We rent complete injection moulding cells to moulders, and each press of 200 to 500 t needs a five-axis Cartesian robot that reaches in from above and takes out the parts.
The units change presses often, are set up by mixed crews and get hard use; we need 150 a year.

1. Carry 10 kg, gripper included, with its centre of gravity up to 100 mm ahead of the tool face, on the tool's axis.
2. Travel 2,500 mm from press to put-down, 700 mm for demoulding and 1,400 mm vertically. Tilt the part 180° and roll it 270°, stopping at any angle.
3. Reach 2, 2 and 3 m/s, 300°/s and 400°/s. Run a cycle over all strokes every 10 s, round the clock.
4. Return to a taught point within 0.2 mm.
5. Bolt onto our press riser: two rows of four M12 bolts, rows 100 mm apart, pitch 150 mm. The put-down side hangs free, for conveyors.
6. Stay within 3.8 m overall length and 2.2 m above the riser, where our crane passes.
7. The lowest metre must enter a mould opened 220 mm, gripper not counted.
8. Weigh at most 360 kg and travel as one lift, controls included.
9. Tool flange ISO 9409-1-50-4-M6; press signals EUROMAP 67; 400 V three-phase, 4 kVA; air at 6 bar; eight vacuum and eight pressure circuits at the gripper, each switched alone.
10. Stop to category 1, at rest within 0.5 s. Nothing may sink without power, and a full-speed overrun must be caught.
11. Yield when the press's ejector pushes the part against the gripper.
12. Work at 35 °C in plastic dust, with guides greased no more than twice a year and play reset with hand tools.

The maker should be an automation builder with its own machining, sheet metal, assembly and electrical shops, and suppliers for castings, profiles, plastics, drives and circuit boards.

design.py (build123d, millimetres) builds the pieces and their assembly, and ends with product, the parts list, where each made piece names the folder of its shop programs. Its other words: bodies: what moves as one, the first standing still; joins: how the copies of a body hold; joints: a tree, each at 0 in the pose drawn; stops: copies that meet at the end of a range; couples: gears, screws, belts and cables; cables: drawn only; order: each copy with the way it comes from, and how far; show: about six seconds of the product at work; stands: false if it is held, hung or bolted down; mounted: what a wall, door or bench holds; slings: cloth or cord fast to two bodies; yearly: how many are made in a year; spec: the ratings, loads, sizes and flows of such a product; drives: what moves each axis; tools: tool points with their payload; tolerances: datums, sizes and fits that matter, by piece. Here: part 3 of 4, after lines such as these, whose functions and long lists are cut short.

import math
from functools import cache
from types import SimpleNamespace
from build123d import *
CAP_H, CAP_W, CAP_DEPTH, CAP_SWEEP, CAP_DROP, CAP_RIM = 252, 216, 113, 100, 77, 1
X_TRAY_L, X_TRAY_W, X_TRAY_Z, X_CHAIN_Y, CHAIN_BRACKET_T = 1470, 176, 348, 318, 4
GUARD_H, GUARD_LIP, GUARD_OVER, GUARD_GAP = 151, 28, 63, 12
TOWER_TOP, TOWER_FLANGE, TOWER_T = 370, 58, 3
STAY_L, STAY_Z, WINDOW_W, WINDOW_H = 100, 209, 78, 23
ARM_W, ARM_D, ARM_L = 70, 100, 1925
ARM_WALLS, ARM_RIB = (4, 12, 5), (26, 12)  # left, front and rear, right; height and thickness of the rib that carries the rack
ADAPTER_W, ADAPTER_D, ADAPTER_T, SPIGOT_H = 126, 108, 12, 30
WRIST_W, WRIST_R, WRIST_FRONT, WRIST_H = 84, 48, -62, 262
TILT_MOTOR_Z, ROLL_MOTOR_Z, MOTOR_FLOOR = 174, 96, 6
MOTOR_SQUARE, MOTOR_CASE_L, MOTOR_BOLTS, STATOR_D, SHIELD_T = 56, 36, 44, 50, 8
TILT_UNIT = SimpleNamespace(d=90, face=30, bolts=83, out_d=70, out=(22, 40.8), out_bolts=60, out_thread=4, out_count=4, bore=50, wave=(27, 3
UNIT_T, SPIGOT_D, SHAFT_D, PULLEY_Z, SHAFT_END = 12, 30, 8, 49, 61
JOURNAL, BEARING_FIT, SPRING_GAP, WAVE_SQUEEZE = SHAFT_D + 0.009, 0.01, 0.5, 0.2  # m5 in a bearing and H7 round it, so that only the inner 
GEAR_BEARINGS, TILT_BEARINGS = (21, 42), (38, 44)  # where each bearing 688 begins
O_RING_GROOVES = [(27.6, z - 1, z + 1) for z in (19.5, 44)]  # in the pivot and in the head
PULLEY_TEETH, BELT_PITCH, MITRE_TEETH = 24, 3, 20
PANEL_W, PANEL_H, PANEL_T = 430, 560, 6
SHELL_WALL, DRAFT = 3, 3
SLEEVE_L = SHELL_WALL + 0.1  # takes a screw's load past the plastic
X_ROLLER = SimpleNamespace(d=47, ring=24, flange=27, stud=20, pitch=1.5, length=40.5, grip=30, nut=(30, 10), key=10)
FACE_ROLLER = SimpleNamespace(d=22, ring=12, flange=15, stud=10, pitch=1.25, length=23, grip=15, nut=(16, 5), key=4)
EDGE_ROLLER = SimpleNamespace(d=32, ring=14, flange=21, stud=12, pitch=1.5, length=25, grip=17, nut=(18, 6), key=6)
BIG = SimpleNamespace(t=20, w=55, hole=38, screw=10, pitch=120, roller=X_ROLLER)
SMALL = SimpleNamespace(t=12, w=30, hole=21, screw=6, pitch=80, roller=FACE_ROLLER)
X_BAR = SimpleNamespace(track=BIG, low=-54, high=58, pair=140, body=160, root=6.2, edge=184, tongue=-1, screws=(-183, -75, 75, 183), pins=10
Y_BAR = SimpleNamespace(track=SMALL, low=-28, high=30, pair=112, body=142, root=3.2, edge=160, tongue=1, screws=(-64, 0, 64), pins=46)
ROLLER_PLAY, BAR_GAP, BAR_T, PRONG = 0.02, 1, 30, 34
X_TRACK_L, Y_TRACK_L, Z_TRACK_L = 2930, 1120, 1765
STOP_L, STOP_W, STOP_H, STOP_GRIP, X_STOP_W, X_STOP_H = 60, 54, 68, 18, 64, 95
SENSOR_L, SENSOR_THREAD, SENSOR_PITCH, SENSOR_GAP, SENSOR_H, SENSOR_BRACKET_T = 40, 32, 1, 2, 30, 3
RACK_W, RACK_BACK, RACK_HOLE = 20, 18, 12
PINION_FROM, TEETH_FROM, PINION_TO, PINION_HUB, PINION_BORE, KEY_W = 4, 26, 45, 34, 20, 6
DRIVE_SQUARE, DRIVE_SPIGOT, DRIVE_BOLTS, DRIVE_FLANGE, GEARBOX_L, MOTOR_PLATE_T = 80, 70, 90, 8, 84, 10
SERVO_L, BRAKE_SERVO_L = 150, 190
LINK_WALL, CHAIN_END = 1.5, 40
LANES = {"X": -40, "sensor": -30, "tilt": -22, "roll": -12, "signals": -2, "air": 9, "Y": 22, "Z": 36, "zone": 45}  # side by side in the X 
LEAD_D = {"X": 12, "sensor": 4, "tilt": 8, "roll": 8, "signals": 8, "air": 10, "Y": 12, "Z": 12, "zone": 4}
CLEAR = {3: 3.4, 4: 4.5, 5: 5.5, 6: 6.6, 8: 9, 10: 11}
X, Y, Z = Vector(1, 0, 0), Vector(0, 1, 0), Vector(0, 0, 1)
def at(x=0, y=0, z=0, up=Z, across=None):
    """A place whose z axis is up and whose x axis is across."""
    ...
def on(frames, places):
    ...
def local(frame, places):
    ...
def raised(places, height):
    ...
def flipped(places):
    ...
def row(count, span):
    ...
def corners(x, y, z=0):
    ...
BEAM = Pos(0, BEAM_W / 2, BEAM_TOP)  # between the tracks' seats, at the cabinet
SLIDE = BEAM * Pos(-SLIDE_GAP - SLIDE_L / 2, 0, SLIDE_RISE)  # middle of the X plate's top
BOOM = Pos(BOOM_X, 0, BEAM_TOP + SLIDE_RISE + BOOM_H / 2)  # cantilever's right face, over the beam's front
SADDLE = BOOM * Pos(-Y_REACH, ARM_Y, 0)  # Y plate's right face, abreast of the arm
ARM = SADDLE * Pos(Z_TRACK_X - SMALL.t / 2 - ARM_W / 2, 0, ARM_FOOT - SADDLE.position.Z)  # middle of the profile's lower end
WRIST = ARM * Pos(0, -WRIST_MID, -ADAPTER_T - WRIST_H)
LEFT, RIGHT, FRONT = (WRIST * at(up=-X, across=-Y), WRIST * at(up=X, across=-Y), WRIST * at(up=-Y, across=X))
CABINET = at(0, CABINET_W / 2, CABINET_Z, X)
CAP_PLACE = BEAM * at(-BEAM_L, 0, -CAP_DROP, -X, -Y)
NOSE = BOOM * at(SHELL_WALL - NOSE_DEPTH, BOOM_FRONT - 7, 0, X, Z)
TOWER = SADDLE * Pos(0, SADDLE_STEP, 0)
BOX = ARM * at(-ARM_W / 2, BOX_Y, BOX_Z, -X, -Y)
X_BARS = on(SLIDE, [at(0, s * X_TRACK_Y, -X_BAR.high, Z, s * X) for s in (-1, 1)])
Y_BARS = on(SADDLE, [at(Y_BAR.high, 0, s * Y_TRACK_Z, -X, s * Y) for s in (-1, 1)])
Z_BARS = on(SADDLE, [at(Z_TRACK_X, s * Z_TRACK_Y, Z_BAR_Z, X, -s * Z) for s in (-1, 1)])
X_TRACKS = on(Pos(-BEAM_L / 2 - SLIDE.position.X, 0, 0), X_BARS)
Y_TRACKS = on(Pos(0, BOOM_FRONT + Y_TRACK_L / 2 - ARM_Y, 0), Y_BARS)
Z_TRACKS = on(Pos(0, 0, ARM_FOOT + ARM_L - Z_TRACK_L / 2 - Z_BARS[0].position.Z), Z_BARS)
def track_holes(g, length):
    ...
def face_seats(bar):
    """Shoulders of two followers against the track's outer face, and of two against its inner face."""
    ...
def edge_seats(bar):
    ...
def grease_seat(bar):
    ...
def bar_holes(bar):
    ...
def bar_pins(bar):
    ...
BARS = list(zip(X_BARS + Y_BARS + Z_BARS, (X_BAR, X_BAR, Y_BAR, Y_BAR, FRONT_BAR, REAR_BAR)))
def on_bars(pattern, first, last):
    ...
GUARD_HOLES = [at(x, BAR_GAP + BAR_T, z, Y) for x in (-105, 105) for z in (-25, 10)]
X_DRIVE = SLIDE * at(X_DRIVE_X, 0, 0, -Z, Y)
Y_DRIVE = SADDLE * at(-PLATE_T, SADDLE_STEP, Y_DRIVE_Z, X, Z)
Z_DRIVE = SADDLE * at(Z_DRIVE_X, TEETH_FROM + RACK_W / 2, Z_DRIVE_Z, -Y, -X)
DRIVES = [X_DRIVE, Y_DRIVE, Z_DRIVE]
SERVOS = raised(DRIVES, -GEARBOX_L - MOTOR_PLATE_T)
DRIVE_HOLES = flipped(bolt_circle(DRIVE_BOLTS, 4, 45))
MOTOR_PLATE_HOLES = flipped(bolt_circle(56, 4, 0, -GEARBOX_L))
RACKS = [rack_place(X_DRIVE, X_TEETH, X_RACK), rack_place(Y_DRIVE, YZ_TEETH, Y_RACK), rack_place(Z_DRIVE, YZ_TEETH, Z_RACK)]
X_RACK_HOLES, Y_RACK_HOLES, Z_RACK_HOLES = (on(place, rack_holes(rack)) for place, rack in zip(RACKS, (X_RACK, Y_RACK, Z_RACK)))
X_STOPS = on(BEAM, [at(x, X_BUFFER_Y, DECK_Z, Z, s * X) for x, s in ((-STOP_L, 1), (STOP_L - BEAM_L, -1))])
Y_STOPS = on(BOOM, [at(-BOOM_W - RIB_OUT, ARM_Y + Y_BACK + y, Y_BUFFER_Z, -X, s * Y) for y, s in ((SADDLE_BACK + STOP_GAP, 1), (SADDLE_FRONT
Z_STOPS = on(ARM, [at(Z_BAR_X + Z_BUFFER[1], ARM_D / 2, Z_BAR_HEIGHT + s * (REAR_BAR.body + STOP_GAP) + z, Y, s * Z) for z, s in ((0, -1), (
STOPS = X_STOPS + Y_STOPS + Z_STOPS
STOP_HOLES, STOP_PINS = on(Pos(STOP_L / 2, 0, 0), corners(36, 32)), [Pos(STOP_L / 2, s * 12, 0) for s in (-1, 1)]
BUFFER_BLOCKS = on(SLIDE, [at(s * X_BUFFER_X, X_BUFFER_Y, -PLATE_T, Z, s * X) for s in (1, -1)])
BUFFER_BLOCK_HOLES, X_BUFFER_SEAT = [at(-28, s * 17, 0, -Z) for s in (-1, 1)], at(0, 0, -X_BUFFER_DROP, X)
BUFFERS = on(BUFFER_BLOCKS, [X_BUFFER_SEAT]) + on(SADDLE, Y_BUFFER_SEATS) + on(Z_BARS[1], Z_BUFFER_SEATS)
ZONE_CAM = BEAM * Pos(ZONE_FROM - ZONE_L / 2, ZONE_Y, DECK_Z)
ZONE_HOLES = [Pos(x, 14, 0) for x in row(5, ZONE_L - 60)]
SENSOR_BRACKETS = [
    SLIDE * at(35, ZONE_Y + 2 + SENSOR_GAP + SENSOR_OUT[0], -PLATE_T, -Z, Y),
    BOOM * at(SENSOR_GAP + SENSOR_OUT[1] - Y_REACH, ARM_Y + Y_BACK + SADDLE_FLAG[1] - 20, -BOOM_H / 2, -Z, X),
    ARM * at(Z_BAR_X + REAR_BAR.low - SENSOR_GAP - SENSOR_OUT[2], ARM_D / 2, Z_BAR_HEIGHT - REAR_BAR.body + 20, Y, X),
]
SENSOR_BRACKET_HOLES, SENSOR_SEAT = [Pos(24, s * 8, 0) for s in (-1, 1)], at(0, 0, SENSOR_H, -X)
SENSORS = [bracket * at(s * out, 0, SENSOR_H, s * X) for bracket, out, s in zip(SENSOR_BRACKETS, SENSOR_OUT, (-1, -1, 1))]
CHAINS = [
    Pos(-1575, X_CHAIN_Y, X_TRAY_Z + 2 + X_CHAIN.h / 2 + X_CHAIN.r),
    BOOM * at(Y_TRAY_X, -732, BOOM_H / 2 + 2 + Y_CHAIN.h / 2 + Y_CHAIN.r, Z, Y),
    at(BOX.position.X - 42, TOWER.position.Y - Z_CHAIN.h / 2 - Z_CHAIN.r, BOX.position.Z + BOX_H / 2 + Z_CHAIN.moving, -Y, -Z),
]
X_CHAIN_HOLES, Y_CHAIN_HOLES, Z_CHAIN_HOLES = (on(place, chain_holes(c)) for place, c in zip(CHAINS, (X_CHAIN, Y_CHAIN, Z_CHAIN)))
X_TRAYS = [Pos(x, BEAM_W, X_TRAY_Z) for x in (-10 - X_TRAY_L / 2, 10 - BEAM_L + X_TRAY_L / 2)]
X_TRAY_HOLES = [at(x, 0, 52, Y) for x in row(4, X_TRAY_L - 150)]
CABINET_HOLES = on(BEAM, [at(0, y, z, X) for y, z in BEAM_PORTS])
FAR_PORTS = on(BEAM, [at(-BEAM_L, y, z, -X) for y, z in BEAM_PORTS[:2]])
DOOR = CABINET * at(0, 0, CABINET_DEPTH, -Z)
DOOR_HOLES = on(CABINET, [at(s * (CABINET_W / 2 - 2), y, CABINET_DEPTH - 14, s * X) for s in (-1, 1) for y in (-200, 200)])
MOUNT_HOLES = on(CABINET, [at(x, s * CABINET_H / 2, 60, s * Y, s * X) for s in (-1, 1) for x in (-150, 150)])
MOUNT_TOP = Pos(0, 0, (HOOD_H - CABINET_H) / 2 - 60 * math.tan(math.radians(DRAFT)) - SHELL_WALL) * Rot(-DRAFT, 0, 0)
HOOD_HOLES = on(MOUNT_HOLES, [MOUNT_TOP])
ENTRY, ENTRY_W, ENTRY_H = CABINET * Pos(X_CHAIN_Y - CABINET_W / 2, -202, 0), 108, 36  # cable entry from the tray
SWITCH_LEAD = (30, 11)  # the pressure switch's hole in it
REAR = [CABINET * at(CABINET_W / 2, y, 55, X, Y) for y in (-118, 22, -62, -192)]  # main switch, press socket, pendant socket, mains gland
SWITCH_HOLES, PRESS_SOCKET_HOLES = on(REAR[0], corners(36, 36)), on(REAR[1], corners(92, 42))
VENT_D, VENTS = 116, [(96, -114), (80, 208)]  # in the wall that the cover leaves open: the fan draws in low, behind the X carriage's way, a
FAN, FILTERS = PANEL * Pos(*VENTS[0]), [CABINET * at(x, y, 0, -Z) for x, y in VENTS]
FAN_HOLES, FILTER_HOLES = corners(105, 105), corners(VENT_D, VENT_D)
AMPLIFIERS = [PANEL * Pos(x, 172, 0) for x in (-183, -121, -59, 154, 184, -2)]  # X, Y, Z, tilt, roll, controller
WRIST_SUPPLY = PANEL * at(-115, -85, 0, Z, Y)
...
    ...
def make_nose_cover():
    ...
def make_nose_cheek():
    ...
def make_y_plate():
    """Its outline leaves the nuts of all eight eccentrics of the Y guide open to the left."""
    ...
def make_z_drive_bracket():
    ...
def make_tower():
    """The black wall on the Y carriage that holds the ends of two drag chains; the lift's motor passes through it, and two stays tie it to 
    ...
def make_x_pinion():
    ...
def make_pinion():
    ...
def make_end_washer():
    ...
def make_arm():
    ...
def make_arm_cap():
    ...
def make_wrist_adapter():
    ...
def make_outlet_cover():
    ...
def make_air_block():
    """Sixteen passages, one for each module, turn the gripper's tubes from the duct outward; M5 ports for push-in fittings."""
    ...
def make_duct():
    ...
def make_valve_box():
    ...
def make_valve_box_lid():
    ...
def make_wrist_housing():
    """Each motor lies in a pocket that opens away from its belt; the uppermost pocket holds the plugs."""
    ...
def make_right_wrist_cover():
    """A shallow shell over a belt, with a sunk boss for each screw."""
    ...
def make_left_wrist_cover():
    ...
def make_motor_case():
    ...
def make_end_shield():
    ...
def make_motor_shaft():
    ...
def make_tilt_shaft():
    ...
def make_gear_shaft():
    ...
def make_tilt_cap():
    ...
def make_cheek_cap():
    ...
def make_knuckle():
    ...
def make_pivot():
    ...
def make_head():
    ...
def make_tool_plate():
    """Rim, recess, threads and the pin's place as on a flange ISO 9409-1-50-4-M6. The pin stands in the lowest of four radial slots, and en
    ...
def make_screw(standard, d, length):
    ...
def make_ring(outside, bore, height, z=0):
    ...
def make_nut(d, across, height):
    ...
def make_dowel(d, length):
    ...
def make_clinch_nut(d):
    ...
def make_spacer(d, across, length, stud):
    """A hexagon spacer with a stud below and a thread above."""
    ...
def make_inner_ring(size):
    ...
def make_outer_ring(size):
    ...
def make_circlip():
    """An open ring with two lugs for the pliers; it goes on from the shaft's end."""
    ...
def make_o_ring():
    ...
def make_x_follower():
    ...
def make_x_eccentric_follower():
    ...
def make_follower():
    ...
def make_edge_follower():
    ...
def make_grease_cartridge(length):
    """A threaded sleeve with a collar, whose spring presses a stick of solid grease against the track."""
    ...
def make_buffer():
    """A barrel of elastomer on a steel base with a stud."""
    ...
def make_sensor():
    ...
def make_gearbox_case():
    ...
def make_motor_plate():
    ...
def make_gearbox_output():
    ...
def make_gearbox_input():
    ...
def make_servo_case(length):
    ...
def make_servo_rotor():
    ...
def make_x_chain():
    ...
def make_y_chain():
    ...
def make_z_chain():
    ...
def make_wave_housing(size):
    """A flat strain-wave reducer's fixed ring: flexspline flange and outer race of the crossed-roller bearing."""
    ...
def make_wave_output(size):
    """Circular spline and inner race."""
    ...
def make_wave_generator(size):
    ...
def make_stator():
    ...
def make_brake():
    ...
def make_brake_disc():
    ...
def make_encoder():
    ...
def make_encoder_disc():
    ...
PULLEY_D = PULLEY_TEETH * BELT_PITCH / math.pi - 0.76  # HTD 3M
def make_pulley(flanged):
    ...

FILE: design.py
@cache
def make_belt(centres):
    with BuildPart() as part:
        with BuildSketch(Plane.XY.offset(3)):
            with Locations((centres / 2, 0)):
                SlotCenterToCenter(centres, PULLEY_D + 2.6)
                SlotCenterToCenter(centres, PULLEY_D, mode=CUT)
                with GridLocations(BELT_PITCH, PULLEY_D - 0.5, centres // BELT_PITCH - 5, 2):
                    Circle(0.85)
        extrude(amount=6)
    return part.part


@cache
def make_mitre_gear():
    """Module 1, with the cone's apex at the origin and a mounting distance of 20."""
    r, slope, toe = MITRE_TEETH / 2, math.sqrt(0.5), 0.7
    spur = MITRE_TEETH / slope  # the spur gear that has the teeth of the back cone

    def flank(height, s):
        radius = spur / 2 + height
        angle = involute(1, spur, radius, 0.14)
        up = radius * math.cos(angle) - spur / 2
        return Vector(r + up * slope, s * radius * math.sin(angle), r - up * slope)

    heel = [flank(h, s) for s in (-1, 1) for h in (-1.5, -0.8, -0.3, 0.2, 0.6, 1)[::-s]]
    tooth = Solid.make_loft([Wire.make_polygon([p * f for p in heel]) for f in (1, toe)], True)
    root = (r - 1.25 * slope, r + 1.25 * slope)
    with BuildPart() as part:
        turned([(6.02, toe * root[1]), (2 * toe * root[0], toe * root[1]), (2 * root[0], root[1]), (16, root[1] + root[0] - 8), (16, 20), (6.6, 20), (6.02, 19.7)])
        with PolarLocations(0, MITRE_TEETH):
            add(tooth)
        drilled([at(0, 0, 16, X)], 3, 0, 9)
    return part.part


@cache
def make_wrist_plug():
    with BuildPart() as part:
        block(-31, 31, -9, 9, 0, 3)
        block(-21, 21, -9, 9, 0, 46)
        drilled(WRIST_PLUG_HOLES, CLEAR[3], 0, 3)
    return part.part


@cache
def make_push_fitting(tube):
    """Round outside, so that they stand close: a key drives them by the hexagon in the bore."""
    with BuildPart() as part:
        disc(5, -4, 0)
        disc(tube + 3.8, 0, 17)
        prism(hexagon(2.5), Z, -4, 4, CUT)
        disc(tube, 4, 17, CUT)
    return part.part


@cache
def make_round_socket(thread, length, head, height):
    with BuildPart() as part:
        disc(thread, -length, 0)
        prism(hexagon(head), Z, 0, 4)
        disc(head - 2, 4, height)
        disc(head - 9, 6, height, CUT)
    return part.part


@cache
def make_gland():
    with BuildPart() as part:
        disc(20, -10, 0)
        prism(hexagon(24), Z, 0, 5)
        disc(20, 5, 10)
        prism(hexagon(24), Z, 10, 20)
        disc(21, 20, 26)
        disc(12, -10, 26, CUT)
    return part.part


@cache
def make_rail():
    """Top-hat rail EN 60715, 35 x 7.5."""
    with BuildPart() as part:
        prism(outline([(s * y, z) for s in (-1, 1) for y, z in ((13.5, 0), (13.5, 6.5), (17.5, 6.5), (17.5, 7.5), (12.5, 7.5), (12.5, 1))[::s]], Plane.YZ), X, -RAIL_L / 2, RAIL_L / 2)
        drilled(RAIL_HOLES, CLEAR[4], 0, 1)
    return part.part


def rail_foot(width):
    block(-width, width, -13.7, 13.7, 0, 7, CUT)
    block(-width, width, -17.55, 17.55, 6.45, 7.55, CUT)


@cache
def make_rail_device(width, height, depth, poles):
    """A case for the top-hat rail, with a row of terminals on each shoulder."""
    with BuildPart() as part:
        block(-width / 2, width / 2, -height / 2, height / 2, 4, depth - 14)
        block(-width / 2, width / 2, -height / 4, height / 4, 4, depth)
        with Locations((0, 0, depth - 14)):
            with GridLocations(width / poles, 0.75 * height, poles, 2):
                Hole(2.5, 6)
        rail_foot(width)
    return part.part


@cache
def make_rail_clamp():
    """An end bracket whose screw wedges it fast on the rail."""
    with BuildPart() as part:
        prism(outline([(-24, 4), (24, 4), (24, 20), (12, 35), (-12, 35), (-24, 20)], Plane.YZ), X, -5, 5)
        drilled([Pos(0, 0, 35)], 6, -4, 0)
        rail_foot(10)
    return part.part


STACK_SUPPLY = (-30, 46)  # the air gallery runs through both stacks here


@cache
def make_stack(slice_w, head, silencer, depth=64):
    """Eight slim pneumatic modules between a supply block and an end plate."""
    length = 8 * slice_w + head + 8
    with BuildPart() as part:
        block(-length / 2, length / 2, -42, 42, 4, 30)
        block(length / 2 - head, length / 2, -42, 42, 4, depth - 6)
        block(-length / 2, 8 - length / 2, -42, 42, 4, depth - 6)
        for k in range(8):
            with Locations((8 - length / 2 + (k + 0.5) * slice_w, 0)):
                block(0.4 - slice_w / 2, slice_w / 2 - 0.4, -55, 46, 20, depth - 5)
                block(0.4 - slice_w / 2, slice_w / 2 - 0.4, -28, 24, 20, depth)
                with Locations(at(0, 42, 12, Y)):
                    disc(9, 0, 8)
        with Locations(at(length / 2, *STACK_SUPPLY, X)):
            disc(15, 0, 7)
        if silencer:
            with Locations(at((length - head) / 2, 42, 36, Y)):
                disc(11, 0, 10)
                disc(17, 10, 36)
        rail_foot(length)
    return part.part


@cache
def make_amplifier(width, depth):
    """A book-shaped case with a heat sink at its back and sockets down its front."""
    with BuildPart() as part:
        block(-width / 2, width / 2, -97, 97, 0, 2)
        block(-width / 2, width / 2, -85, 85, 0, depth)
        with GridLocations(8, 0, int(width // 8) - 1, 1):
            block(-2, 2, -85, 85, 5, 36, CUT)
        for y in (-60, -20, 20, 60):
            block(-9, 9, y - 15, y + 15, depth, depth + 12)
        drilled(AMPLIFIER_HOLES, CLEAR[4], 0, 2)
    return part.part


@cache
def make_resistor():
    """A finned body in a slotted guard, on two sheet feet that keep its heat off the wall."""
    with BuildPart() as part:
        block(-30, 30, -96, 96, 0, 3)
        block(-30, 30, -82, 82, 0, RESISTOR_H)
        block(-30, 30, -80, 80, 3, RESISTOR_FEET, CUT)
        with Locations(*[(0, 0, (RESISTOR_FEET + RESISTOR_H) / 2 + z) for z in row(11, 140)]):
            block(-24, 24, -82, 82, -4, 4, CUT)
        drilled(RESISTOR_HOLES, CLEAR[4], 0, 3)
    return part.part


@cache
def make_air_filter():
    """A frame with a grille, too fine for a finger, over a washable mat."""
    half = VENT_D / 2
    with BuildPart() as part:
        prism(rectangle(-half - 6, half + 6, -half - 6, half + 6, 6), Z, 0, 14)
        disc(VENT_D, 0, 2, CUT)
        with GridLocations(0, 9, 1, 12):
            block(6 - half, half - 6, -3, 3, 11, 14, CUT)
        counterbored(FILTER_HOLES, 4, 5, 14)
    return part.part


@cache
def make_fan():
    with BuildPart() as part:
        prism(rectangle(-60, 60, -60, 60, 6), Z, 0, 25)
        disc(114, 0, 25, CUT)
        disc(42, 0, 25)
        with PolarLocations(0, 4, 45):
            block(0, 59, -2, 2, 22, 25)
        with PolarLocations(0, 7):
            with Locations(Pos(37, 0, 11) * Rot(35, 0, 0)):
                Box(36, 26, 1.5)
        drilled(FAN_HOLES, CLEAR[4], 0, 25)
    return part.part


@cache
def make_main_switch():
    with BuildPart() as part:
        prism(rectangle(-24, 24, -24, 24, 4), Z, 0, 4)
        disc(33, -46, 0)
        disc(28, 4, 12)
        block(-18, 18, -4, 4, 12, 26)
        drilled(corners(36, 36), CLEAR[4], 0, 4)
    return part.part


@cache
def make_press_socket():
    with BuildPart() as part:
        prism(rectangle(-51, 51, -28, 28, 4), Z, 0, 4)
        prism(rectangle(-36, 36, -23, 23, 3), Z, -22, 28)
        prism(rectangle(-33, 33, -20, 20, 2), Z, 16, 28, CUT)
        drilled(local(REAR[1], PRESS_SOCKET_HOLES), CLEAR[4], 0, 4)
    return part.part


@cache
def make_grommet(w, h, t, lip=2):
    """Lines an opening in a wall of that thickness."""
    with BuildPart() as part:
        prism(slot(w, h), Z, 0, t)
        for z in (-1.5, t):
            prism(slot(w + 2 * lip, h + 2 * lip), Z, z, z + 1.5)
        prism(slot(w - 4, h - 4), Z, -1.5, t + 1.5, CUT)
    return part.part


@cache
def make_cable_entry():
    """A frame with a membrane that grips each cable in a hole of its own."""
    w, h = ENTRY_W / 2, ENTRY_H / 2
    with BuildPart() as part:
        prism(rectangle(-w, w, -h, h, 8), Z, 0, 2 + PANEL_T)
        for z in (-2, 2 + PANEL_T):
            prism(rectangle(-w - 3, w + 3, -h - 3, h + 3, 11), Z, z, z + 2)
        prism(rectangle(3 - w, w - 3, 3 - h, h - 3, 5), Z, 2, 4 + PANEL_T, CUT)
        for x, y, d in [(x, 0, LEAD_D[lane]) for lane, x in LANES.items() if lane != "air"] + [(*SWITCH_LEAD, LEAD_D["sensor"])]:
            drilled([Pos(x, y)], d, -2, 2)
    return part.part


@cache
def make_cover_mount():
    """A rubber mount with a stud below and a thread above; it takes up the cover's draft."""
    with BuildPart() as part:
        disc(15, 0, 12)
        split(bisect_by=Plane(MOUNT_TOP), keep=Keep.BOTTOM)
        disc(5, -5, 0)
        drilled([MOUNT_TOP], 5, -6, 1)
    return part.part


@cache
def make_air_unit():
    with BuildPart() as part:
        block(-22, 22, -70, -20, 0, 2)
        block(-20, 20, -24, 16, 0, 44)
        with Locations(at(0, 0, 24, Y)):
            disc(36, 16, 86)
            disc(28, -52, -24)
        with Locations((0, -4)):
            disc(38, 44, 58)
        with Locations(at(0, -4, 24, X)):  # a sleeve valve at the inlet, and a push-in fitting in each port G1/4
            disc(17, -36, 56)
            disc(24, 22, 42)
            disc(10, -36, 56, CUT)
        drilled(AIR_UNIT_HOLES, CLEAR[4], 0, 2)
    return part.part


# ---------------------------------------------------------------- where the copies are

CAP, BUTTON, SUNK, GRUB = "ISO4762", "ISO7380", "ISO10642", "ISO4026"
X_SEATS, Y_SEATS = face_seats(X_BAR), face_seats(Y_BAR)

# Screws, studs and nuts are set with medium threadlocker, except on covers and electrics
SCREWS = {  # standard, thread, length, places
    "X track screw": (CAP, BIG.screw, 40, raised(on(X_TRACKS, track_holes(BIG, X_TRACK_L)), BIG.t)),
    "Y track screw": (BUTTON, SMALL.screw, 25, raised(on(Y_TRACKS, track_holes(SMALL, Y_TRACK_L)), SMALL.t)),
    "Z track screw": (BUTTON, SMALL.screw, 25, raised(on(Z_TRACKS, track_holes(SMALL, Z_TRACK_L)), SMALL.t)),
    "X rack screw": (BUTTON, 5, 30, raised(X_RACK_HOLES, RACK_W)),
    "Y rack screw": (BUTTON, 5, 30, raised(Y_RACK_HOLES, RACK_W)),
    "Z rack screw": (BUTTON, 5, 30, raised(Z_RACK_HOLES, RACK_W)),

    "Zone cam screw": (BUTTON, 4, 10, raised(on(ZONE_CAM, ZONE_HOLES), 2)),
    "Sensor screw": (BUTTON, 4, 10, raised(on(SENSOR_BRACKETS, SENSOR_BRACKET_HOLES), SENSOR_BRACKET_T)),
    "Buffer block screw": (CAP, 8, 30, raised(on(BUFFER_BLOCKS, BUFFER_BLOCK_HOLES), 12)),
    "X tray screw": (CAP, 5, 10, raised(on(X_TRAYS, X_TRAY_HOLES), 2)),
    "End cap screw": (BUTTON, 8, 16, raised(FAR_PORTS, CAP_DEPTH - SHELL_WALL + SLEEVE_L)),
    "Cabinet screw": (CAP, 8, 30, raised(CABINET_HOLES, 2 + PANEL_T)),
    "Door screw": (BUTTON, 4, 8, raised(DOOR_HOLES, 2)),
    "Cover screw": (BUTTON, 5, 8, raised(HOOD_HOLES, SHELL_WALL)),
    "Panel screw": (CAP, 4, 6, raised(on([*AMPLIFIERS, WRIST_SUPPLY], AMPLIFIER_HOLES), 2)),
    "Cabinet rail screw": (BUTTON, 4, 6, raised(on(CABINET_RAIL, RAIL_HOLES), 1)),
    "Earth screw": (CAP, 5, 6, raised(EARTHS + BONDS, 1)),
    "Relay board screw": (BUTTON, 3, 6, raised(on(RELAY_BOARD, RELAY_BOARD_HOLES), 1.6)),
    "Fan screw": (CAP, 4, 30, raised(on(FAN, FAN_HOLES), 25)),
    "Filter screw": (CAP, 4, 12, raised(on(FILTERS, FILTER_HOLES), 5)),
    "Resistor screw": (CAP, 4, 10, raised(on(RESISTOR, RESISTOR_HOLES), 3)),
    "Socket screw": (BUTTON, 4, 10, raised(SWITCH_HOLES + PRESS_SOCKET_HOLES, 4)),
    "Air unit screw": (CAP, 4, 10, raised(on(AIR_UNIT, AIR_UNIT_HOLES), 2)),
    "X bar screw": (CAP, 10, 50, raised(on_bars(bar_holes, 0, 2), BAR_T)),
    "Guard screw": (BUTTON, 5, 8, raised(on(X_BARS[0], GUARD_HOLES), GUARD_GAP + 2)),
    "Cantilever screw": (CAP, 8, 25, raised(BOOM_HOLES, 11)),
    "Cantilever cap screw": (BUTTON, 6, 16, raised(BOOM_CAP_HOLES, 3)),
    "Chain bracket screw": (CAP, 6, 16, raised(CHAIN_BRACKET_HOLES, CHAIN_BRACKET_T)),
    "Y tray screw": (BUTTON, 5, 10, raised(Y_TRAY_HOLES, 2)),
    "Nose screw": (BUTTON, 4, 10, raised(NOSE_HOLES, SHELL_WALL)),
    "Stop screw": (CAP, 8, 30, raised(on(STOPS, STOP_HOLES), STOP_GRIP)),
    "Gearbox screw": (CAP, 5, 20, raised(on(DRIVES, DRIVE_HOLES), DRIVE_FLANGE)),
    "Motor plate screw": (SUNK, 4, 14, raised(on(DRIVES, MOTOR_PLATE_HOLES), MOTOR_PLATE_T - 4)),
    "Servo screw": (CAP, 5, 16, raised(on(SERVOS, DRIVE_HOLES), DRIVE_FLANGE)),
    "Pinion screw": (CAP, 6, 16, raised(DRIVES, PINION_TO - 3)),
    "Bar screw": (CAP, 8, 25, raised(on_bars(bar_holes, 2, 6), 9)),
    "Z bracket screw": (CAP, 6, 25, raised(Z_BRACKET_HOLES, 13)),
    "Tower screw": (CAP, 6, 12, raised(TOWER_HOLES, TOWER_T) + raised(STAYS, STAY_L + TOWER_T)),
    "Chain screw": (BUTTON, 5, 10, raised(X_CHAIN_HOLES + Y_CHAIN_HOLES + Z_CHAIN_HOLES, LINK_WALL)),
    "Arm cap screw": (BUTTON, 5, 16, raised(ARM_CAP_HOLES, 3)),
    "Adapter screw": (CAP, 6, 25, raised(ADAPTER_HOLES, ADAPTER_T)),
    "Spigot screw": (BUTTON, 6, 25, raised(SPIGOT_HOLES, ARM_WALLS[1])),
    "Duct screw": (BUTTON, 4, 6, raised(DUCT_HOLES + OUTLET_HOLES, 1.5)),
    "Air block screw": (CAP, 4, 30, raised(on(AIR_BLOCK, AIR_BLOCK_HOLES), AIR_BLOCK_T - 5)),
    "Valve box screw": (BUTTON, 4, 8, raised(BOX_HOLES, 2) + raised(on(BOX_RAIL, RAIL_HOLES), 1)),
    "Lid screw": (BUTTON, 4, 8, raised(LID_HOLES, 1.5)),
    "Strip screw": (BUTTON, 3, 6, raised(on(STRIP, STRIP_HOLES), 1.6)),
    "Motor screw": (CAP, 4, 16, raised(on(WRIST_MOTORS, MOTOR_HOLES), MOTOR_FLOOR + 0.8)),
    "Shield screw": (CAP, 4, 16, raised(on(WRIST_MOTORS, SHIELD_HOLES), SHIELD_T)),
    "Brake screw": (CAP, 3, 30, raised(on(WRIST_MOTORS, BRAKE_HOLES), 24)),
    "Pulley screw": (GRUB, 3, 6, on(PULLEYS, [at(SHAFT_D / 2 + 5.5, 0, 6, X)])),
    "Gear screw": (GRUB, 3, 5, on(GEAR_SHAFTS, [at(7.5, 0, 16, X)])),
    "Cheek screw": (CAP, 3, 20, raised(on([LEFT, RIGHT], CHEEK_HOLES), UNIT_T + 3)),
    "Knuckle screw": (CAP, 4, 55, raised(on(RIGHT, KNUCKLE_HOLES), 2)),
    "Head screw": (CAP, 4, 12, raised(on(FRONT, HEAD_HOLES), 2.8)),
    "Roll reducer screw": (CAP, 3, 18, raised(on(FRONT, ROLL_UNIT_HOLES), UNIT_T)),
    "Tool plate screw": (CAP, 3, 12, raised(on(FRONT, TOOL_HOLES), TOOL_GRIP)),
    "Wrist plug screw": (CAP, 3, 8, raised(on(WRIST_PLUG, WRIST_PLUG_HOLES), 3)),
    "Wrist cover screw": (CAP, 3, 16, raised(COVER_HOLES, 10)),
}

SHAFT_BEARINGS = [side * Pos(0, 0, z) for side, seats in ((LEFT, TILT_BEARINGS), (RIGHT, GEAR_BEARINGS), (FRONT, GEAR_BEARINGS)) for z in seats]
MOTOR_BEARINGS = on(WRIST_MOTORS, [Pos(0, 0, -9), Pos(0, 0, -MOTOR_CASE_L - 3)])
RAIL_DEVICES = {"Breaker": (-133, 54, 84, 70, 3), "Contactor": (-82, 45, 80, 86, 4), "Safety relay": (12, 45, 90, 100, 6), "Power supply": (66, 60, 124, 115, 4), "Terminal block": (128, 62, 56, 46, 10)}  # place, width, height, depth, poles

PLACES = {
    **{name: screw[3] for name, screw in SCREWS.items()},
    "X track": X_TRACKS, "Y track": Y_TRACKS, "Z track": Z_TRACKS, "X stop": X_STOPS[1:], "Stop block": X_STOPS[:1] + Y_STOPS + Z_STOPS, "Buffer": BUFFERS, "Buffer block": BUFFER_BLOCKS,
    "Reference sensor": SENSORS, "Sensor bracket": SENSOR_BRACKETS, "Sensor nut": on(SENSOR_BRACKETS, [SENSOR_SEAT, *flipped(raised([SENSOR_SEAT], -SENSOR_BRACKET_T))]),
    "X roller bar": X_BARS, "Roller bar": Y_BARS, "Front Z bar": Z_BARS[:1], "Rear Z bar": Z_BARS[1:], "X tray": X_TRAYS, "Cantilever cap": BOOM_CAPS, "Cap spacer": FAR_PORTS,
    "Cap sleeve": raised(FAR_PORTS, CAP_DEPTH - SHELL_WALL), "Guard spacer": on(X_BARS[0], GUARD_HOLES), "Stay": STAYS, "Earth washer": EARTHS + BONDS, "Earth nut": flipped(raised(BONDS, -2)),
    # Eccentric studs set the play; where both sides of a track have them, they also set the pinion's backlash.
    "X follower": on(X_BARS, X_SEATS[:2]), "X eccentric follower": on(X_BARS, X_SEATS[2:]),
    "Follower": on(Y_BARS, Y_SEATS[2:]), "Eccentric follower": on(Y_BARS, Y_SEATS[:2]) + on_bars(face_seats, 4, 6),
    "Edge follower": on_bars(edge_seats, 5, 6), "Eccentric edge follower": on_bars(edge_seats, 0, 5),
    "X follower nut": flipped(raised(on_bars(face_seats, 0, 2), -X_ROLLER.grip)), "Follower nut": flipped(raised(on_bars(face_seats, 2, 6), -FACE_ROLLER.grip)),
    "Edge follower nut": flipped(raised(on_bars(edge_seats, 0, 6), -EDGE_ROLLER.grip)),
    "Y grease cartridge": Y_GREASE, "Grease cartridge": on_bars(grease_seat, 0, 2) + on_bars(grease_seat, 4, 6),
    "X dowel": raised(on_bars(bar_pins, 0, 2), -15), "Dowel": raised(on(STOPS, STOP_PINS) + on_bars(bar_pins, 2, 6) + BOOM_PINS, -12),
    "Motor plate": DRIVES, "Pinion": DRIVES[1:], "End washer": raised(DRIVES, PINION_TO - 5), "Servo case": SERVOS[:2], "Servo rotor": SERVOS[:2],
    "Cover mount": MOUNT_HOLES, "Servo drive": AMPLIFIERS[:3], "Wrist drive": AMPLIFIERS[3:5], "Rail": [CABINET_RAIL, BOX_RAIL],
    "Contactor": [CABINET_RAIL * Pos(RAIL_DEVICES["Contactor"][0] + 47 * k, 0, 0) for k in range(2)],
    "Board spacer": raised(on(RELAY_BOARD, RELAY_BOARD_HOLES), -POST_H), "Lock nut": flipped(raised(REAR[2:], -2)),
    "Lid nut": flipped(raised(LID_HOLES, -2)), "Strip standoff": raised(on(STRIP, STRIP_HOLES), -POST_H),
    "Chain nut": flipped(raised(X_CHAIN_HOLES[:2], -2) + raised(X_CHAIN_HOLES[2:], -CHAIN_BRACKET_T) + raised(Y_CHAIN_HOLES[2:] + Z_CHAIN_HOLES[:2], -TOWER_T) + raised(Z_CHAIN_HOLES[2:], -2)),
    "Socket nut": flipped(raised(SWITCH_HOLES + PRESS_SOCKET_HOLES, -2)), "Mount nut": flipped(raised(MOUNT_HOLES, -2)), "Door nut": flipped(raised(DOOR_HOLES, -2.2)),
    "Air fitting": on(AIR_BLOCK, AIR_INLETS[:8] + AIR_OUTLETS[:8]), "Small air fitting": on(AIR_BLOCK, AIR_INLETS[8:] + AIR_OUTLETS[8:]), "Rail clamp": RAIL_CLAMPS, "Air filter": FILTERS,
    **dict.fromkeys(("Motor case", "End shield", "Motor shaft", "Stator", "Rotor", "Brake", "Brake disc", "Encoder", "Encoder disc"), WRIST_MOTORS),
    "Motor washer": raised(on(WRIST_MOTORS, MOTOR_HOLES), MOTOR_FLOOR), "Wave washer": raised(MOTOR_BEARINGS[1::2], -SPRING_GAP - WAVE_SQUEEZE),
    "Motor bearing inner": MOTOR_BEARINGS, "Motor bearing outer": MOTOR_BEARINGS, "Shaft bearing inner": SHAFT_BEARINGS, "Shaft bearing outer": SHAFT_BEARINGS,
    "Pulley": PULLEYS[:2], "Plain pulley": PULLEYS[2:], "Gear shaft": GEAR_SHAFTS, "Mitre gear": GEAR_SHAFTS, "Clip": raised(GEAR_SHAFTS, GEAR_BEARINGS[1] + 5.02), "O-ring": [side * Pos(0, 0, ring[1] + 1) for side, ring in zip((RIGHT, FRONT), O_RING_GROOVES)],
}


def each(name, piece):
    return [place * piece for place in PLACES[name]]


def screws(name):
    return each(name, make_screw(*SCREWS[name][:3]))


def on_rail(name):
    return CABINET_RAIL * Pos(RAIL_DEVICES[name][0], 0, 0) * make_rail_device(*RAIL_DEVICES[name][1:])


if __name__ == "__main__":
    assembly = Compound(children=[
        BEAM * make_beam(),  # Beam-1
        *each("X track", make_x_track()),  # X track
        RACKS[0] * make_x_rack(),  # X rack-1
        *each("X stop", make_x_stop()),  # X stop
        *each("Stop block", make_stop_block()),  # Stop block
        *each("Dowel", make_dowel(8, 24)),  # Dowel
        *each("Buffer", make_buffer()),  # Buffer
        *each("Buffer block", make_buffer_block()),  # Buffer block
        ZONE_CAM * make_zone_cam(),  # Zone cam-1
        *each("Sensor bracket", make_sensor_bracket()),  # Sensor bracket
        *each("Reference sensor", make_sensor()),  # Reference sensor
        *each("Sensor nut", make_nut(8, 13, 4)),  # Sensor nut
        *each("X tray", make_x_tray()),  # X tray
        CHAINS[0] * make_x_chain(),  # X chain-1
        CAP_PLACE * make_end_cap(),  # End cap-1
        *each("Cap spacer", make_spacer(8, 13, CAP_DEPTH - SHELL_WALL, 14)),  # Cap spacer
        *each("Cap sleeve", make_ring(10, 8.4, SLEEVE_L)),  # Cap sleeve
        CABINET * make_cabinet(),  # Cabinet-1
        *each("Socket nut", make_clinch_nut(4)),  # Socket nut
        *each("Mount nut", make_clinch_nut(5)),  # Mount nut
        DOOR * make_cabinet_door(),  # Cabinet door-1
        *each("Door nut", make_clinch_nut(4)),  # Door nut
        CABINET * make_cabinet_cover(),  # Cabinet cover-1
        *each("Cover mount", make_cover_mount()),  # Cover mount
        CABINET * make_mounting_plate(),  # Mounting plate-1
        *each("Servo drive", make_amplifier(56, 165)),  # Servo drive
        *each("Wrist drive", make_amplifier(26, 110)),  # Wrist drive
        WRIST_SUPPLY * make_amplifier(80, 115),  # Wrist supply-1
        AMPLIFIERS[5] * make_amplifier(44, 140),  # Controller-1
        *each("Rail", make_rail()),  # Rail
        on_rail("Breaker"),  # Breaker-1
        *each("Contactor", make_rail_device(*RAIL_DEVICES["Contactor"][1:])),  # Contactor
        on_rail("Safety relay"),  # Safety relay-1
        on_rail("Power supply"),  # Power supply-1
        on_rail("Terminal block"),  # Terminal block-1
        RESISTOR * make_resistor(),  # Braking resistor-1
        RESISTOR_PASS * make_grommet(RESISTOR_PASS_D, RESISTOR_PASS_D, 2 + PANEL_T, 1),  # Resistor grommet-1
        RELAY_BOARD * make_relay_board(),  # Relay board-1
        *each("Board spacer", make_spacer(3, 5.5, POST_H, 5)),  # Board spacer
        *each("Earth washer", make_ring(10, 5.3, 1)),  # Earth washer
        *each("Earth nut", make_clinch_nut(5)),  # Earth nut
        FAN * make_fan(),  # Fan-1
        *each("Air filter", make_air_filter()),  # Air filter
        REAR[0] * make_main_switch(),  # Main switch-1
        REAR[1] * make_press_socket(),  # Press socket-1
        REAR[2] * make_round_socket(20, 18, 26, 20),  # Pendant socket-1
        REAR[3] * make_gland(),  # Mains gland-1
        *each("Lock nut", make_nut(20, 24, 4)),  # Lock nut
        ENTRY * make_cable_entry(),  # Cable entry-1
        AIR_UNIT * make_air_unit(),  # Air unit-1
        SLIDE * make_x_plate(),  # X plate-1
        *each("X roller bar", make_x_roller_bar()),  # X roller bar
        *each("X follower", make_x_follower()),  # X follower
        *each("X eccentric follower", make_x_eccentric_follower()),  # X eccentric follower
        *each("X follower nut", make_nut(X_ROLLER.stud, *X_ROLLER.nut)),  # X follower nut
        *each("Edge follower", make_edge_follower()),  # Edge follower
        *each("Eccentric edge follower", make_edge_follower()),  # Eccentric edge follower
        *each("Edge follower nut", make_nut(EDGE_ROLLER.stud, *EDGE_ROLLER.nut)),  # Edge follower nut
        *each("X dowel", make_dowel(10, 30)),  # X dowel
        *each("Guard spacer", make_spacer(5, 8, GUARD_GAP, 8)),  # Guard spacer
        GUARD * make_guard(),  # Guard-1
        CHAIN_BRACKET * make_chain_bracket(),  # Chain bracket-1
        X_DRIVE * make_gearbox_case(),  # X gearbox case-1
        X_DRIVE * make_gearbox_output(),  # X gearbox output-1
        X_DRIVE * make_gearbox_input(),  # X gearbox input-1
        X_DRIVE * make_x_pinion(),  # X pinion-1
        *each("End washer", make_end_washer()),  # End washer
        *each("Motor plate", make_motor_plate()),  # Motor plate
        *each("Servo case", make_servo_case(SERVO_L)),  # Servo case
        *each("Servo rotor", make_servo_rotor()),  # Servo rotor
        BOOM * make_cantilever(),  # Cantilever-1
        *each("Cantilever cap", make_cantilever_cap()),  # Cantilever cap
        *each("Y track", make_y_track()),  # Y track
        RACKS[1] * make_y_rack(),  # Y rack-1
        Y_TRAY * make_y_tray(),  # Y tray-1
        CHAINS[1] * make_y_chain(),  # Y chain-1
        NOSE * make_nose_cover(),  # Nose cover-1
        NOSE * make_nose_cheek(),  # Nose cheek-1
        SADDLE * make_y_plate(),  # Y plate-1
        *each("Roller bar", make_roller_bar()),  # Roller bar
        *each("Front Z bar", make_front_z_bar()),  # Front Z bar
        *each("Rear Z bar", make_rear_z_bar()),  # Rear Z bar
        *each("Follower", make_follower()),  # Follower
        *each("Eccentric follower", make_follower()),  # Eccentric follower
        *each("Follower nut", make_nut(FACE_ROLLER.stud, *FACE_ROLLER.nut)),  # Follower nut
        *each("Y grease cartridge", make_grease_cartridge(Y_GREASE_L)),  # Y grease cartridge
        *each("Grease cartridge", make_grease_cartridge(BAR_T)),  # Grease cartridge
        Y_DRIVE * make_gearbox_case(),  # Y gearbox case-1
        Y_DRIVE * make_gearbox_output(),  # Y gearbox output-1
        Y_DRIVE * make_gearbox_input(),  # Y gearbox input-1
        *each("Pinion", make_pinion()),  # Pinion
        SADDLE * make_z_drive_bracket(),  # Z drive bracket-1
        Z_DRIVE * make_gearbox_case(),  # Z gearbox case-1
        Z_DRIVE * make_gearbox_output(),  # Z gearbox output-1
        Z_DRIVE * make_gearbox_input(),  # Z gearbox input-1
        SERVOS[2] * make_servo_case(BRAKE_SERVO_L),  # Brake servo case-1
        SERVOS[2] * make_servo_rotor(),  # Brake servo rotor-1
        TOWER * make_tower(),  # Tower-1
        *each("Stay", make_spacer(6, 10, STAY_L, 10)),  # Stay
        WINDOW * make_grommet(WINDOW_W, WINDOW_H, TOWER_T),  # Tower grommet-1
        CHAINS[2] * make_z_chain(),  # Z chain-1
        ARM * make_arm(),  # Arm-1
        *each("Z track", make_z_track()),  # Z track
        RACKS[2] * make_z_rack(),  # Z rack-1
        ARM * Pos(0, 0, ARM_L) * make_arm_cap(),  # Arm cap-1
        BOX * make_valve_box(),  # Valve box-1
        BOX * make_valve_box_lid(),  # Valve box lid-1
        BOX_PASS * Pos(0, 0, -ARM_WALLS[0]) * make_grommet(PASS_D, PASS_D, ARM_WALLS[0] + 2),  # Arm grommet-1
        *each("Lid nut", make_clinch_nut(4)),  # Lid nut
        *each("Chain nut", make_clinch_nut(5)),  # Chain nut
        VACUUM_STACK * make_stack(12, 34, True),  # Vacuum stack-1
        VALVE_STACK * make_stack(14, 24, False),  # Valve stack-1
        *each("Rail clamp", make_rail_clamp()),  # Rail clamp
        STRIP * make_valve_strip(),  # Valve strip-1
        *each("Strip standoff", make_ring(4.2, 3, POST_H)),  # Strip standoff
        DUCT * make_duct(),  # Duct-1
        AIR_BLOCK * make_air_block(),  # Air block-1
        *each("Air fitting", make_push_fitting(6)),  # Air fitting
        *each("Small air fitting", make_push_fitting(4)),  # Small air fitting
        ARM * make_outlet_cover(),  # Outlet cover-1
        GRIPPER_SOCKET * Pos(0, 0, 1.5) * make_round_socket(16, 12, 22, 16),  # Gripper socket-1
        ARM * make_wrist_adapter(),  # Wrist adapter-1
        WRIST * make_wrist_housing(),  # Wrist housing-1
        WRIST * Pos(-WRIST_W / 2, 0, 0) * make_left_wrist_cover(),  # Left wrist cover-1
        WRIST * Pos(WRIST_W / 2, 0, 0) * make_right_wrist_cover(),  # Right wrist cover-1
        WRIST_PLUG * make_wrist_plug(),  # Wrist plug-1
        *each("Motor case", make_motor_case()),  # Motor case
        *each("End shield", make_end_shield()),  # End shield
        *each("Motor shaft", make_motor_shaft()),  # Motor shaft
        *each("Stator", make_stator()),  # Stator
        *each("Rotor", make_ring(29, 11.04, 16, -29)),  # Rotor
        *each("Motor bearing inner", make_inner_ring(698)),  # Motor bearing inner
        *each("Motor bearing outer", make_outer_ring(698)),  # Motor bearing outer
        *each("Brake", make_brake()),  # Brake
        *each("Brake disc", make_brake_disc()),  # Brake disc
        *each("Encoder", make_encoder()),  # Encoder
        *each("Encoder disc", make_encoder_disc()),  # Encoder disc
        *each("Motor washer", make_ring(9, 4.3, 0.8)),  # Motor washer
        *each("Wave washer", make_ring(18.6, 14.5, SPRING_GAP + WAVE_SQUEEZE)),  # Wave washer
        *each("Pulley", make_pulley(True)),  # Pulley
        *each("Plain pulley", make_pulley(False)),  # Plain pulley
        WRIST * at(-PULLEY_Z, 0, 0, -X, Z) * make_belt(TILT_MOTOR_Z),  # Tilt belt-1
        WRIST * at(PULLEY_Z, 0, 0, X, Z) * make_belt(ROLL_MOTOR_Z),  # Roll belt-1
        *each("Shaft bearing inner", make_inner_ring(688)),  # Shaft bearing inner
        *each("Shaft bearing outer", make_outer_ring(688)),  # Shaft bearing outer
        LEFT * make_tilt_shaft(),  # Tilt shaft-1
        LEFT * make_tilt_cap(),  # Tilt cap-1
        LEFT * make_wave_housing(20),  # Tilt reducer housing-1
        LEFT * make_wave_output(20),  # Tilt reducer output-1
        LEFT * make_wave_generator(20),  # Tilt wave generator-1
        RIGHT * make_cheek_cap(),  # Cheek cap-1
        RIGHT * Pos(0, 0, TILT_UNIT.face + 2) * make_inner_ring(6805),  # Pivot bearing inner-1
        RIGHT * Pos(0, 0, TILT_UNIT.face + 2) * make_outer_ring(6805),  # Pivot bearing outer-1
        WRIST * make_knuckle(),  # Knuckle-1
        RIGHT * make_pivot(),  # Pivot-1
        FRONT * make_head(),  # Head-1
        *each("O-ring", make_o_ring()),  # O-ring
        *each("Gear shaft", make_gear_shaft()),  # Gear shaft
        *each("Mitre gear", make_mitre_gear()),  # Mitre gear
        *each("Clip", make_circlip()),  # Clip
        FRONT * make_wave_housing(17),  # Roll reducer housing-1
        FRONT * make_wave_output(17),  # Roll reducer output-1
        GEAR_SHAFTS[1] * make_wave_generator(17),  # Roll wave generator-1
        FRONT * make_tool_plate(),  # Tool plate-1
        FRONT * TOOL_PIN * make_dowel(6, 14),  # Tool pin-1
        *screws("X track screw"),  # X track screw
        *screws("Y track screw"),  # Y track screw
        *screws("Z track screw"),  # Z track screw
        *screws("X rack screw"),  # X rack screw
        *screws("Y rack screw"),  # Y rack screw
        *screws("Z rack screw"),  # Z rack screw
        *screws("Zone cam screw"),  # Zone cam screw
        *screws("Sensor screw"),  # Sensor screw
        *screws("Buffer block screw"),  # Buffer block screw

        *screws("X tray screw"),  # X tray screw
        *screws("End cap screw"),  # End cap screw
        *screws("Cabinet screw"),  # Cabinet screw
        *screws("Door screw"),  # Door screw
        *screws("Cover screw"),  # Cover screw
        *screws("Panel screw"),  # Panel screw
        *screws("Cabinet rail screw"),  # Cabinet rail screw
        *screws("Earth screw"),  # Earth screw
        *screws("Relay board screw"),  # Relay board screw
        *screws("Fan screw"),  # Fan screw
        *screws("Filter screw"),  # Filter screw
        *screws("Resistor screw"),  # Resistor screw
        *screws("Socket screw"),  # Socket screw
        *screws("Air unit screw"),  # Air unit screw
        *screws("X bar screw"),  # X bar screw
        *screws("Guard screw"),  # Guard screw
        *screws("Cantilever screw"),  # Cantilever screw
        *screws("Cantilever cap screw"),  # Cantilever cap screw
        *screws("Chain bracket screw"),  # Chain bracket screw
        *screws("Y tray screw"),  # Y tray screw
        *screws("Nose screw"),  # Nose screw
        *screws("Stop screw"),  # Stop screw
        *screws("Gearbox screw"),  # Gearbox screw
        *screws("Motor plate screw"),  # Motor plate screw
        *screws("Servo screw"),  # Servo screw
        *screws("Pinion screw"),  # Pinion screw
        *screws("Bar screw"),  # Bar screw
        *screws("Z bracket screw"),  # Z bracket screw
        *screws("Tower screw"),  # Tower screw
        *screws("Chain screw"),  # Chain screw
        *screws("Arm cap screw"),  # Arm cap screw
        *screws("Adapter screw"),  # Adapter screw
        *screws("Spigot screw"),  # Spigot screw
        *screws("Duct screw"),  # Duct screw
        *screws("Air block screw"),  # Air block screw
        *screws("Valve box screw"),  # Valve box screw
        *screws("Lid screw"),  # Lid screw
        *screws("Strip screw"),  # Strip screw
        *screws("Motor screw"),  # Motor screw
        *screws("Shield screw"),  # Shield screw
        *screws("Brake screw"),  # Brake screw
        *screws("Pulley screw"),  # Pulley screw
        *screws("Gear screw"),  # Gear screw
        *screws("Cheek screw"),  # Cheek screw
        *screws("Knuckle screw"),  # Knuckle screw
        *screws("Head screw"),  # Head screw
        *screws("Roll reducer screw"),  # Roll reducer screw
        *screws("Tool plate screw"),  # Tool plate screw
        *screws("Wrist plug screw"),  # Wrist plug screw
        *screws("Wrist cover screw"),  # Wrist cover screw
    ])

# ---------------------------------------------------------------- the product


def c(name, *numbers):
    """The names of a piece's copies: all of them, or those with these numbers."""
    return [f"{name}-{k}" for k in numbers or range(1, len(PLACES.get(name, [0])) + 1)]


def every(*names):
    return [copy for name in names for copy in c(name)]


def span(name, first, last):
    return c(name, *range(first, last + 1))


def place_of(copy):
    name, _, number = copy.rpartition("-")
    return PLACES[name][int(number) - 1]


def xyz(v):
    return [round(k, 3) + 0.0 for k in Vector(v)]


def axis_of(place, way=Z):
    return (place * Pos(way)).position - place.position


def put(copies, way, travel):
    return {"put": [copies] if isinstance(copies, str) else copies, "from": xyz(way), "travel": travel}


def fit(copies, travel=None, sign=1):
    """Steps that bring each copy in along its own axis."""
    ways = {}
    for copy in copies:
        ways.setdefault(tuple(xyz(axis_of(place_of(copy)) * sign)), []).append(copy)
    return [put(some, way, travel or SCREWS[some[0].rpartition("-")[0]][2] + 4) for way, some in ways.items()]


def group(name, first, *steps):
    return {"group": name, "steps": [{"put": [first] if isinstance(first, str) else first}, *steps]}


BAR_NAMES, STOP_NAMES = every("X roller bar", "Roller bar", "Front Z bar", "Rear Z bar"), ["Stop block-1", "X stop-1", *span("Stop block", 2, 5)]
STOP_DOWELS = [c("Dowel", 2 * k + 1, 2 * k + 2) for k in range(6)]
BAR_DOWELS = {name: c("Dowel", 13 + 2 * k, 14 + 2 * k) for k, name in enumerate(BAR_NAMES[2:])}
BOOM_DOWELS = c("Dowel", 21, 22)


def on_bar(k):
    """What bar k carries: face followers, edge followers, their nuts, and its grease cartridge if it has one."""
    def at_seats(seats, *names):
        spots = [p.position for p in on(BARS[k][0], seats)]
        return [copy for copy in every(*names) if any((place_of(copy).position - p).length < 0.01 for p in spots)]

    bar = BARS[k][1]
    faces, edges = face_seats(bar), edge_seats(bar)
    nuts = at_seats(raised(faces, -bar.track.roller.grip) + raised(edges, -EDGE_ROLLER.grip), "X follower nut", "Follower nut", "Edge follower nut")
    grease = [] if bar is Y_BAR else at_seats(grease_seat(bar), "Grease cartridge")
    return at_seats(faces, "X follower", "X eccentric follower", "Follower", "Eccentric follower"), at_seats(edges, "Edge follower", "Eccentric edge follower"), nuts, grease


def bar_group(k, *more):
    """An edge follower comes in from the bar's end, and then drops into its tongue."""
    (faces, edges, nuts, grease), name = on_bar(k), BAR_NAMES[k]
    ways = [[xyz(axis_of(place_of(copy)) * (EDGE_ROLLER.length + 1)), xyz(axis_of(BARS[k][0], X) * s * 40)] for copy, s in zip(edges, (-1, 1))]
    return group(name, name, *({"put": [copy], "path": way} for copy, way in zip(edges, ways)), *fit(faces, 50), *fit(nuts, 20), *fit(grease, 40), *fit(BAR_DOWELS.get(name, []), 20), *more)


def drive_steps(axis, k, pinion, servo):
    way, four = -axis_of(DRIVES[k]), (4 * k + 1, 4 * k + 4)
    gearbox = every(f"{axis} gearbox case", f"{axis} gearbox output", f"{axis} gearbox input")
    return [
        group(f"{axis} drive", gearbox, put(pinion, -way, 50), put(c("End washer", k + 1), -way, 20), *fit(c("Pinion screw", k + 1))),
        put(f"@{axis} drive", way, 160), *fit(span("Gearbox screw", *four), 110),
        put(c("Motor plate", k + 1), way, 20), *fit(span("Motor plate screw", *four)), put(servo, way, 60), *fit(span("Servo screw", *four)),
    ]


def stop_steps(k):
    name = STOP_NAMES[k]
    return [group(name, name, *fit(STOP_DOWELS[k], 20, -1)), put(f"@{name}", axis_of(STOPS[k]), 30), *fit(span("Stop screw", 4 * k + 1, 4 * k + 4), 70)]


def sensor_parts(k):
    return [f"Sensor bracket-{k}", f"Reference sensor-{k}", *c("Sensor nut", 2 * k - 1, 2 * k), *c("Sensor screw", 2 * k - 1, 2 * k)]


def sensor_steps(k):
    bracket, sensor, *fasteners = sensor_parts(k)
    return [put(bracket, axis_of(SENSOR_BRACKETS[k - 1]), 15), *fit(fasteners[2:]), *fit([sensor], 30, -1), *fit(fasteners[:2], 22)]


def bearing(name, k):
    return [f"{name} bearing inner-{k}", f"{name} bearing outer-{k}"]


def motor_steps(k):
    out, four = axis_of(WRIST_MOTORS[k - 1]), (4 * k - 3, 4 * k)
    return [
        group(f"rotor {k}", f"Motor shaft-{k}", put(f"Rotor-{k}", out, 60), put(bearing("Motor", 2 * k - 1), out, 40), put(bearing("Motor", 2 * k), -out, 40)),
        group(
            f"motor {k}", f"Motor case-{k}", put(f"Stator-{k}", -out, 35), put(f"@rotor {k}", -out, 70), put(f"Wave washer-{k}", -out, 35), put(f"End shield-{k}", -out, 40), *fit(span("Shield screw", *four)),
            put([f"Brake-{k}", f"Brake disc-{k}"], -out, 30), put([f"Encoder-{k}", f"Encoder disc-{k}"], -out, 20), *fit(span("Brake screw", 3 * k - 2, 3 * k)),
            put(f"Pulley-{k}", out, 20), *fit(c("Pulley screw", k)),
        ),
    ]


def cartridge_steps(k, piece):
    """Each bearing is pressed on by its inner ring, while its outer ring slides into the seat."""
    out = axis_of(GEAR_SHAFTS[k - 1])
    return [
        group(f"gear {k}", f"Gear shaft-{k}", put(f"Mitre gear-{k}", -out, 20), *fit(c("Gear screw", k)), put(bearing("Shaft", 2 * k + 1), out, 45)),
        group(piece, piece, put(f"O-ring-{k}", -out, 35), put(f"@gear {k}", -out, 60), put(bearing("Shaft", 2 * k + 2), out, 25), put(f"Clip-{k}", out, 20)),
    ]


CLINCHED = {  # the nuts that are pressed into each sheet
    "X tray-1": c("Chain nut", 1, 2), "Chain bracket-1": c("Chain nut", 3, 4), "Tower-1": span("Chain nut", 5, 8), "Valve box-1": c("Chain nut", 9, 10) + c("Lid nut"),
    "Cabinet-1": every("Socket nut", "Mount nut") + c("Earth nut", 1), "Cabinet door-1": c("Door nut") + c("Earth nut", 2),
}


def earth_steps(first, last):
    return [*fit(span("Earth washer", first, last), 10), *fit(span("Earth screw", first, last))]


def with_nuts(sheet, way, travel, *steps):
    return [group(sheet, sheet, *fit(CLINCHED[sheet], 8), *steps), put(f"@{sheet}", way, travel)]


ORDER = [
    {"put": ["Beam-1"]},
    put(c("X track"), Z, 40), *fit(c("X track screw")), put("X rack-1", Z, 40), *fit(c("X rack screw")),
    *stop_steps(0), *stop_steps(1), put("Zone cam-1", Z, 30), *fit(c("Zone cam screw")),
    *with_nuts("X tray-1", Y, 40), put("X tray-2", Y, 40), *fit(c("X tray screw")),
    *fit(c("Cap spacer"), 25), put("End cap-1", -X, 130), *fit(c("Cap sleeve"), 10), *fit(c("End cap screw")),
    group(
        "cantilever", "Cantilever-1", put(c("Y track"), -X, 30), *fit(c("Y track screw")), put("Y rack-1", -X, 30), *fit(c("Y rack screw")),
        put("Y tray-1", Z, 30), *fit(c("Y tray screw")), put("Cantilever cap-2", Y, 20), *fit(span("Cantilever cap screw", 3, 4)),
        *fit(BOOM_DOWELS, 20), put("X plate-1", -Z, 40), *fit(c("Cantilever screw")), *fit(c("X dowel"), 20),
        put(c("Buffer block"), -Z, 30), *fit(c("Buffer block screw"), 45), *fit(c("Buffer", 1, 2), 20), *sensor_steps(1), *sensor_steps(2),
    ),
    put("@cantilever", Z, 120),
    bar_group(0), put("@X roller bar-1", -Y, 50), bar_group(1), put("@X roller bar-2", Y, 50),
    *fit(c("X bar screw")), *fit(c("Guard spacer"), 12), put("Guard-1", -Y, 50), *fit(c("Guard screw")),
    *stop_steps(2), *drive_steps("X", 0, "X pinion-1", ["Servo case-1", "Servo rotor-1"]),
    *with_nuts("Chain bracket-1", Z, 30), *fit(c("Chain bracket screw")),
    bar_group(2), bar_group(3), bar_group(4), bar_group(5, *fit(c("Buffer", 5, 6), 20)),
    group(
        "Y carriage", "Y plate-1", put("Z drive bracket-1", X, 60), *fit(c("Z bracket screw")), *fit(c("Stay"), 20), *fit(c("Buffer", 3, 4), 20),
        put("@Roller bar-1", X, 30), put("@Roller bar-2", X, 30), *fit(span("Bar screw", 1, 6)),
        put("@Front Z bar-1", -X, 30), put("@Rear Z bar-1", -X, 30), *fit(span("Bar screw", 7, 12)),
    ),
    put("@Y carriage", -Y, 1200), *stop_steps(3), *fit(c("Y grease cartridge"), 50),
    put("Cantilever cap-1", -Y, 20), *fit(span("Cantilever cap screw", 1, 2)),
    group("nose", "Nose cover-1", put("Nose cheek-1", -X, 20)), put("@nose", X, 130), *fit(c("Nose screw")),
    *drive_steps("Y", 1, "Pinion-1", ["Servo case-2", "Servo rotor-2"]),
    group("arm", "Arm-1", put("Z rack-1", Y, 70), *fit(c("Z rack screw")), put(c("Z track"), X, 50), *fit(c("Z track screw")), put("Arm cap-1", Z, 20), *fit(c("Arm cap screw")), *sensor_steps(3)),
    put("@arm", Z, 600), *stop_steps(4), *stop_steps(5),
    *with_nuts("Tower-1", Y, 70, put("Tower grommet-1", Y, 15)), *fit(c("Tower screw")),
    *drive_steps("Z", 2, "Pinion-2", ["Brake servo case-1", "Brake servo rotor-1"]),
    *motor_steps(1), *motor_steps(2), *cartridge_steps(1, "Pivot-1"), *cartridge_steps(2, "Head-1"),
    group(
        "knuckle", "Knuckle-1", put("@Head-1", -Y, 60), *fit(c("Head screw")),
        put(every("Roll reducer housing", "Roll reducer output", "Roll wave generator"), -Y, 25), *fit(c("Roll reducer screw")),
        put("Tool plate-1", -Y, 20), *fit(c("Tool plate screw")), put("Tool pin-1", -Y, 20),
    ),
    group("tilt shaft", "Tilt shaft-1", put(bearing("Shaft", 1), -X, 30)),
    group("tilt input", "Tilt cap-1", put("@tilt shaft", X, 35), put(bearing("Shaft", 2), -X, 25), put("Plain pulley-1", -X, 20), *fit(c("Pulley screw", 3))),
    group(
        "wrist", "Wrist housing-1", put("@knuckle", -Z, 100),
        put(every("Tilt reducer housing", "Tilt reducer output", "Tilt wave generator"), -X, 30), put("@tilt input", -X, 30), *fit(span("Cheek screw", 1, 6)),
        put("@Pivot-1", X, 45), *fit(c("Knuckle screw")), put(bearing("Pivot", 1), X, 35), put("Cheek cap-1", X, 40), *fit(span("Cheek screw", 7, 12)),
        put("Plain pulley-2", X, 20), *fit(c("Pulley screw", 4)),
        put("@motor 1", X, 115), put("@motor 2", -X, 115), *fit(c("Motor washer"), 10), *fit(c("Motor screw")),
        {"put": ["Tilt belt-1"], "in_place": "wound"}, {"put": ["Roll belt-1"], "in_place": "wound"},  # endless belts: each is laid round its motor's pulley and slid onto the plain one, then the motor is slid back and clamped
        put("Wrist plug-1", X, 90), *fit(c("Wrist plug screw")),
        put("Left wrist cover-1", -X, 30), put("Right wrist cover-1", X, 30), *fit(c("Wrist cover screw")),
        put("Wrist adapter-1", Z, 20), *fit(c("Adapter screw"), 60),
    ),
    put("@wrist", -Z, 40), *fit(c("Spigot screw")),
    group("air block", "Air block-1", *fit(span("Small air fitting", 1, 8) + span("Air fitting", 1, 8), 10)), put("@air block", -X, 30), *fit(c("Air block screw")),
    put("Outlet cover-1", -Y, 120), *fit(span("Duct screw", 7, 8)), *fit(span("Small air fitting", 9, 16) + span("Air fitting", 9, 16), 10), put("Gripper socket-1", -Y, 20),
    *with_nuts("Valve box-1", -X, 30, *fit(c("Strip standoff"), 14, -1), *({"put": c(name), "path": [xyz(Y * 20), xyz(-X * 80)]} for name in ("Valve strip", "Strip screw"))),
    *fit(span("Valve box screw", 1, 4)), put("Arm grommet-1", -X, 20),
    group("stacks", "Rail-2", *(put(copy, Z, 340) for copy in ("Rail clamp-1", "Valve stack-1", "Rail clamp-2", "Vacuum stack-1", "Rail clamp-3"))),
    put("@stacks", -X, 100), *fit(span("Valve box screw", 5, 6)),
    put("Duct-1", -X, 50), *fit(span("Duct screw", 1, 6)),
    group("switchgear", "Rail-1", *(put(copy, Y, 340) for copy in every(*RAIL_DEVICES))),  # devices and stacks also snap on and off from the front
    group(
        "panel", "Mounting plate-1", put("@switchgear", X, 30), *fit(c("Cabinet rail screw")),
        put(every("Servo drive", "Wrist drive", "Controller", "Wrist supply", "Fan"), X, 30), *fit(c("Panel screw")), *fit(c("Fan screw")),
        *fit(c("Board spacer"), 10), put("Relay board-1", X, 15), *fit(c("Relay board screw")), *earth_steps(1, len(EARTHS)),
    ),
    *with_nuts(
        "Cabinet-1", X, 90, put("@panel", X, 230), put(every("Cable entry", "Resistor grommet"), X, 30),
        put(every("Air unit", "Air filter", "Braking resistor"), -X, 70), *fit(every("Air unit screw", "Filter screw", "Resistor screw"), RESISTOR_H + 20),
    ),
    *fit(c("Cabinet screw")), *earth_steps(6, 6),
    put(every("Main switch", "Press socket", "Pendant socket", "Mains gland"), Y, 60), *fit(c("Socket screw")), *fit(c("Lock nut"), 20),
    *({"put": [f"{axis} chain-1"], "in_place": "threaded"} for axis in "XYZ"), *fit(c("Chain screw")),  # the chains are laid in link by link
    put("Valve box lid-1", -X, 100), *fit(c("Lid screw")),
    *with_nuts("Cabinet door-1", X, 40, *earth_steps(7, 7)), *fit(c("Door screw")),
    *fit(c("Cover mount"), 10), put("Cabinet cover-1", X, 230), *fit(c("Cover screw")),
]


def drive_case(axis, k):
    return [f"{axis} gearbox case-1", f"Motor plate-{k + 1}", *(copy for name in ("Gearbox screw", "Motor plate screw", "Servo screw") for copy in span(name, 4 * k + 1, 4 * k + 4))]


def motor_rotor(k):
    return [f"{name}-{k}" for name in ("Motor shaft", "Rotor", "Brake disc", "Encoder disc", "Pulley", "Pulley screw")] + c("Motor bearing inner", 2 * k - 1, 2 * k)


BODIES = {
    "beam": [],
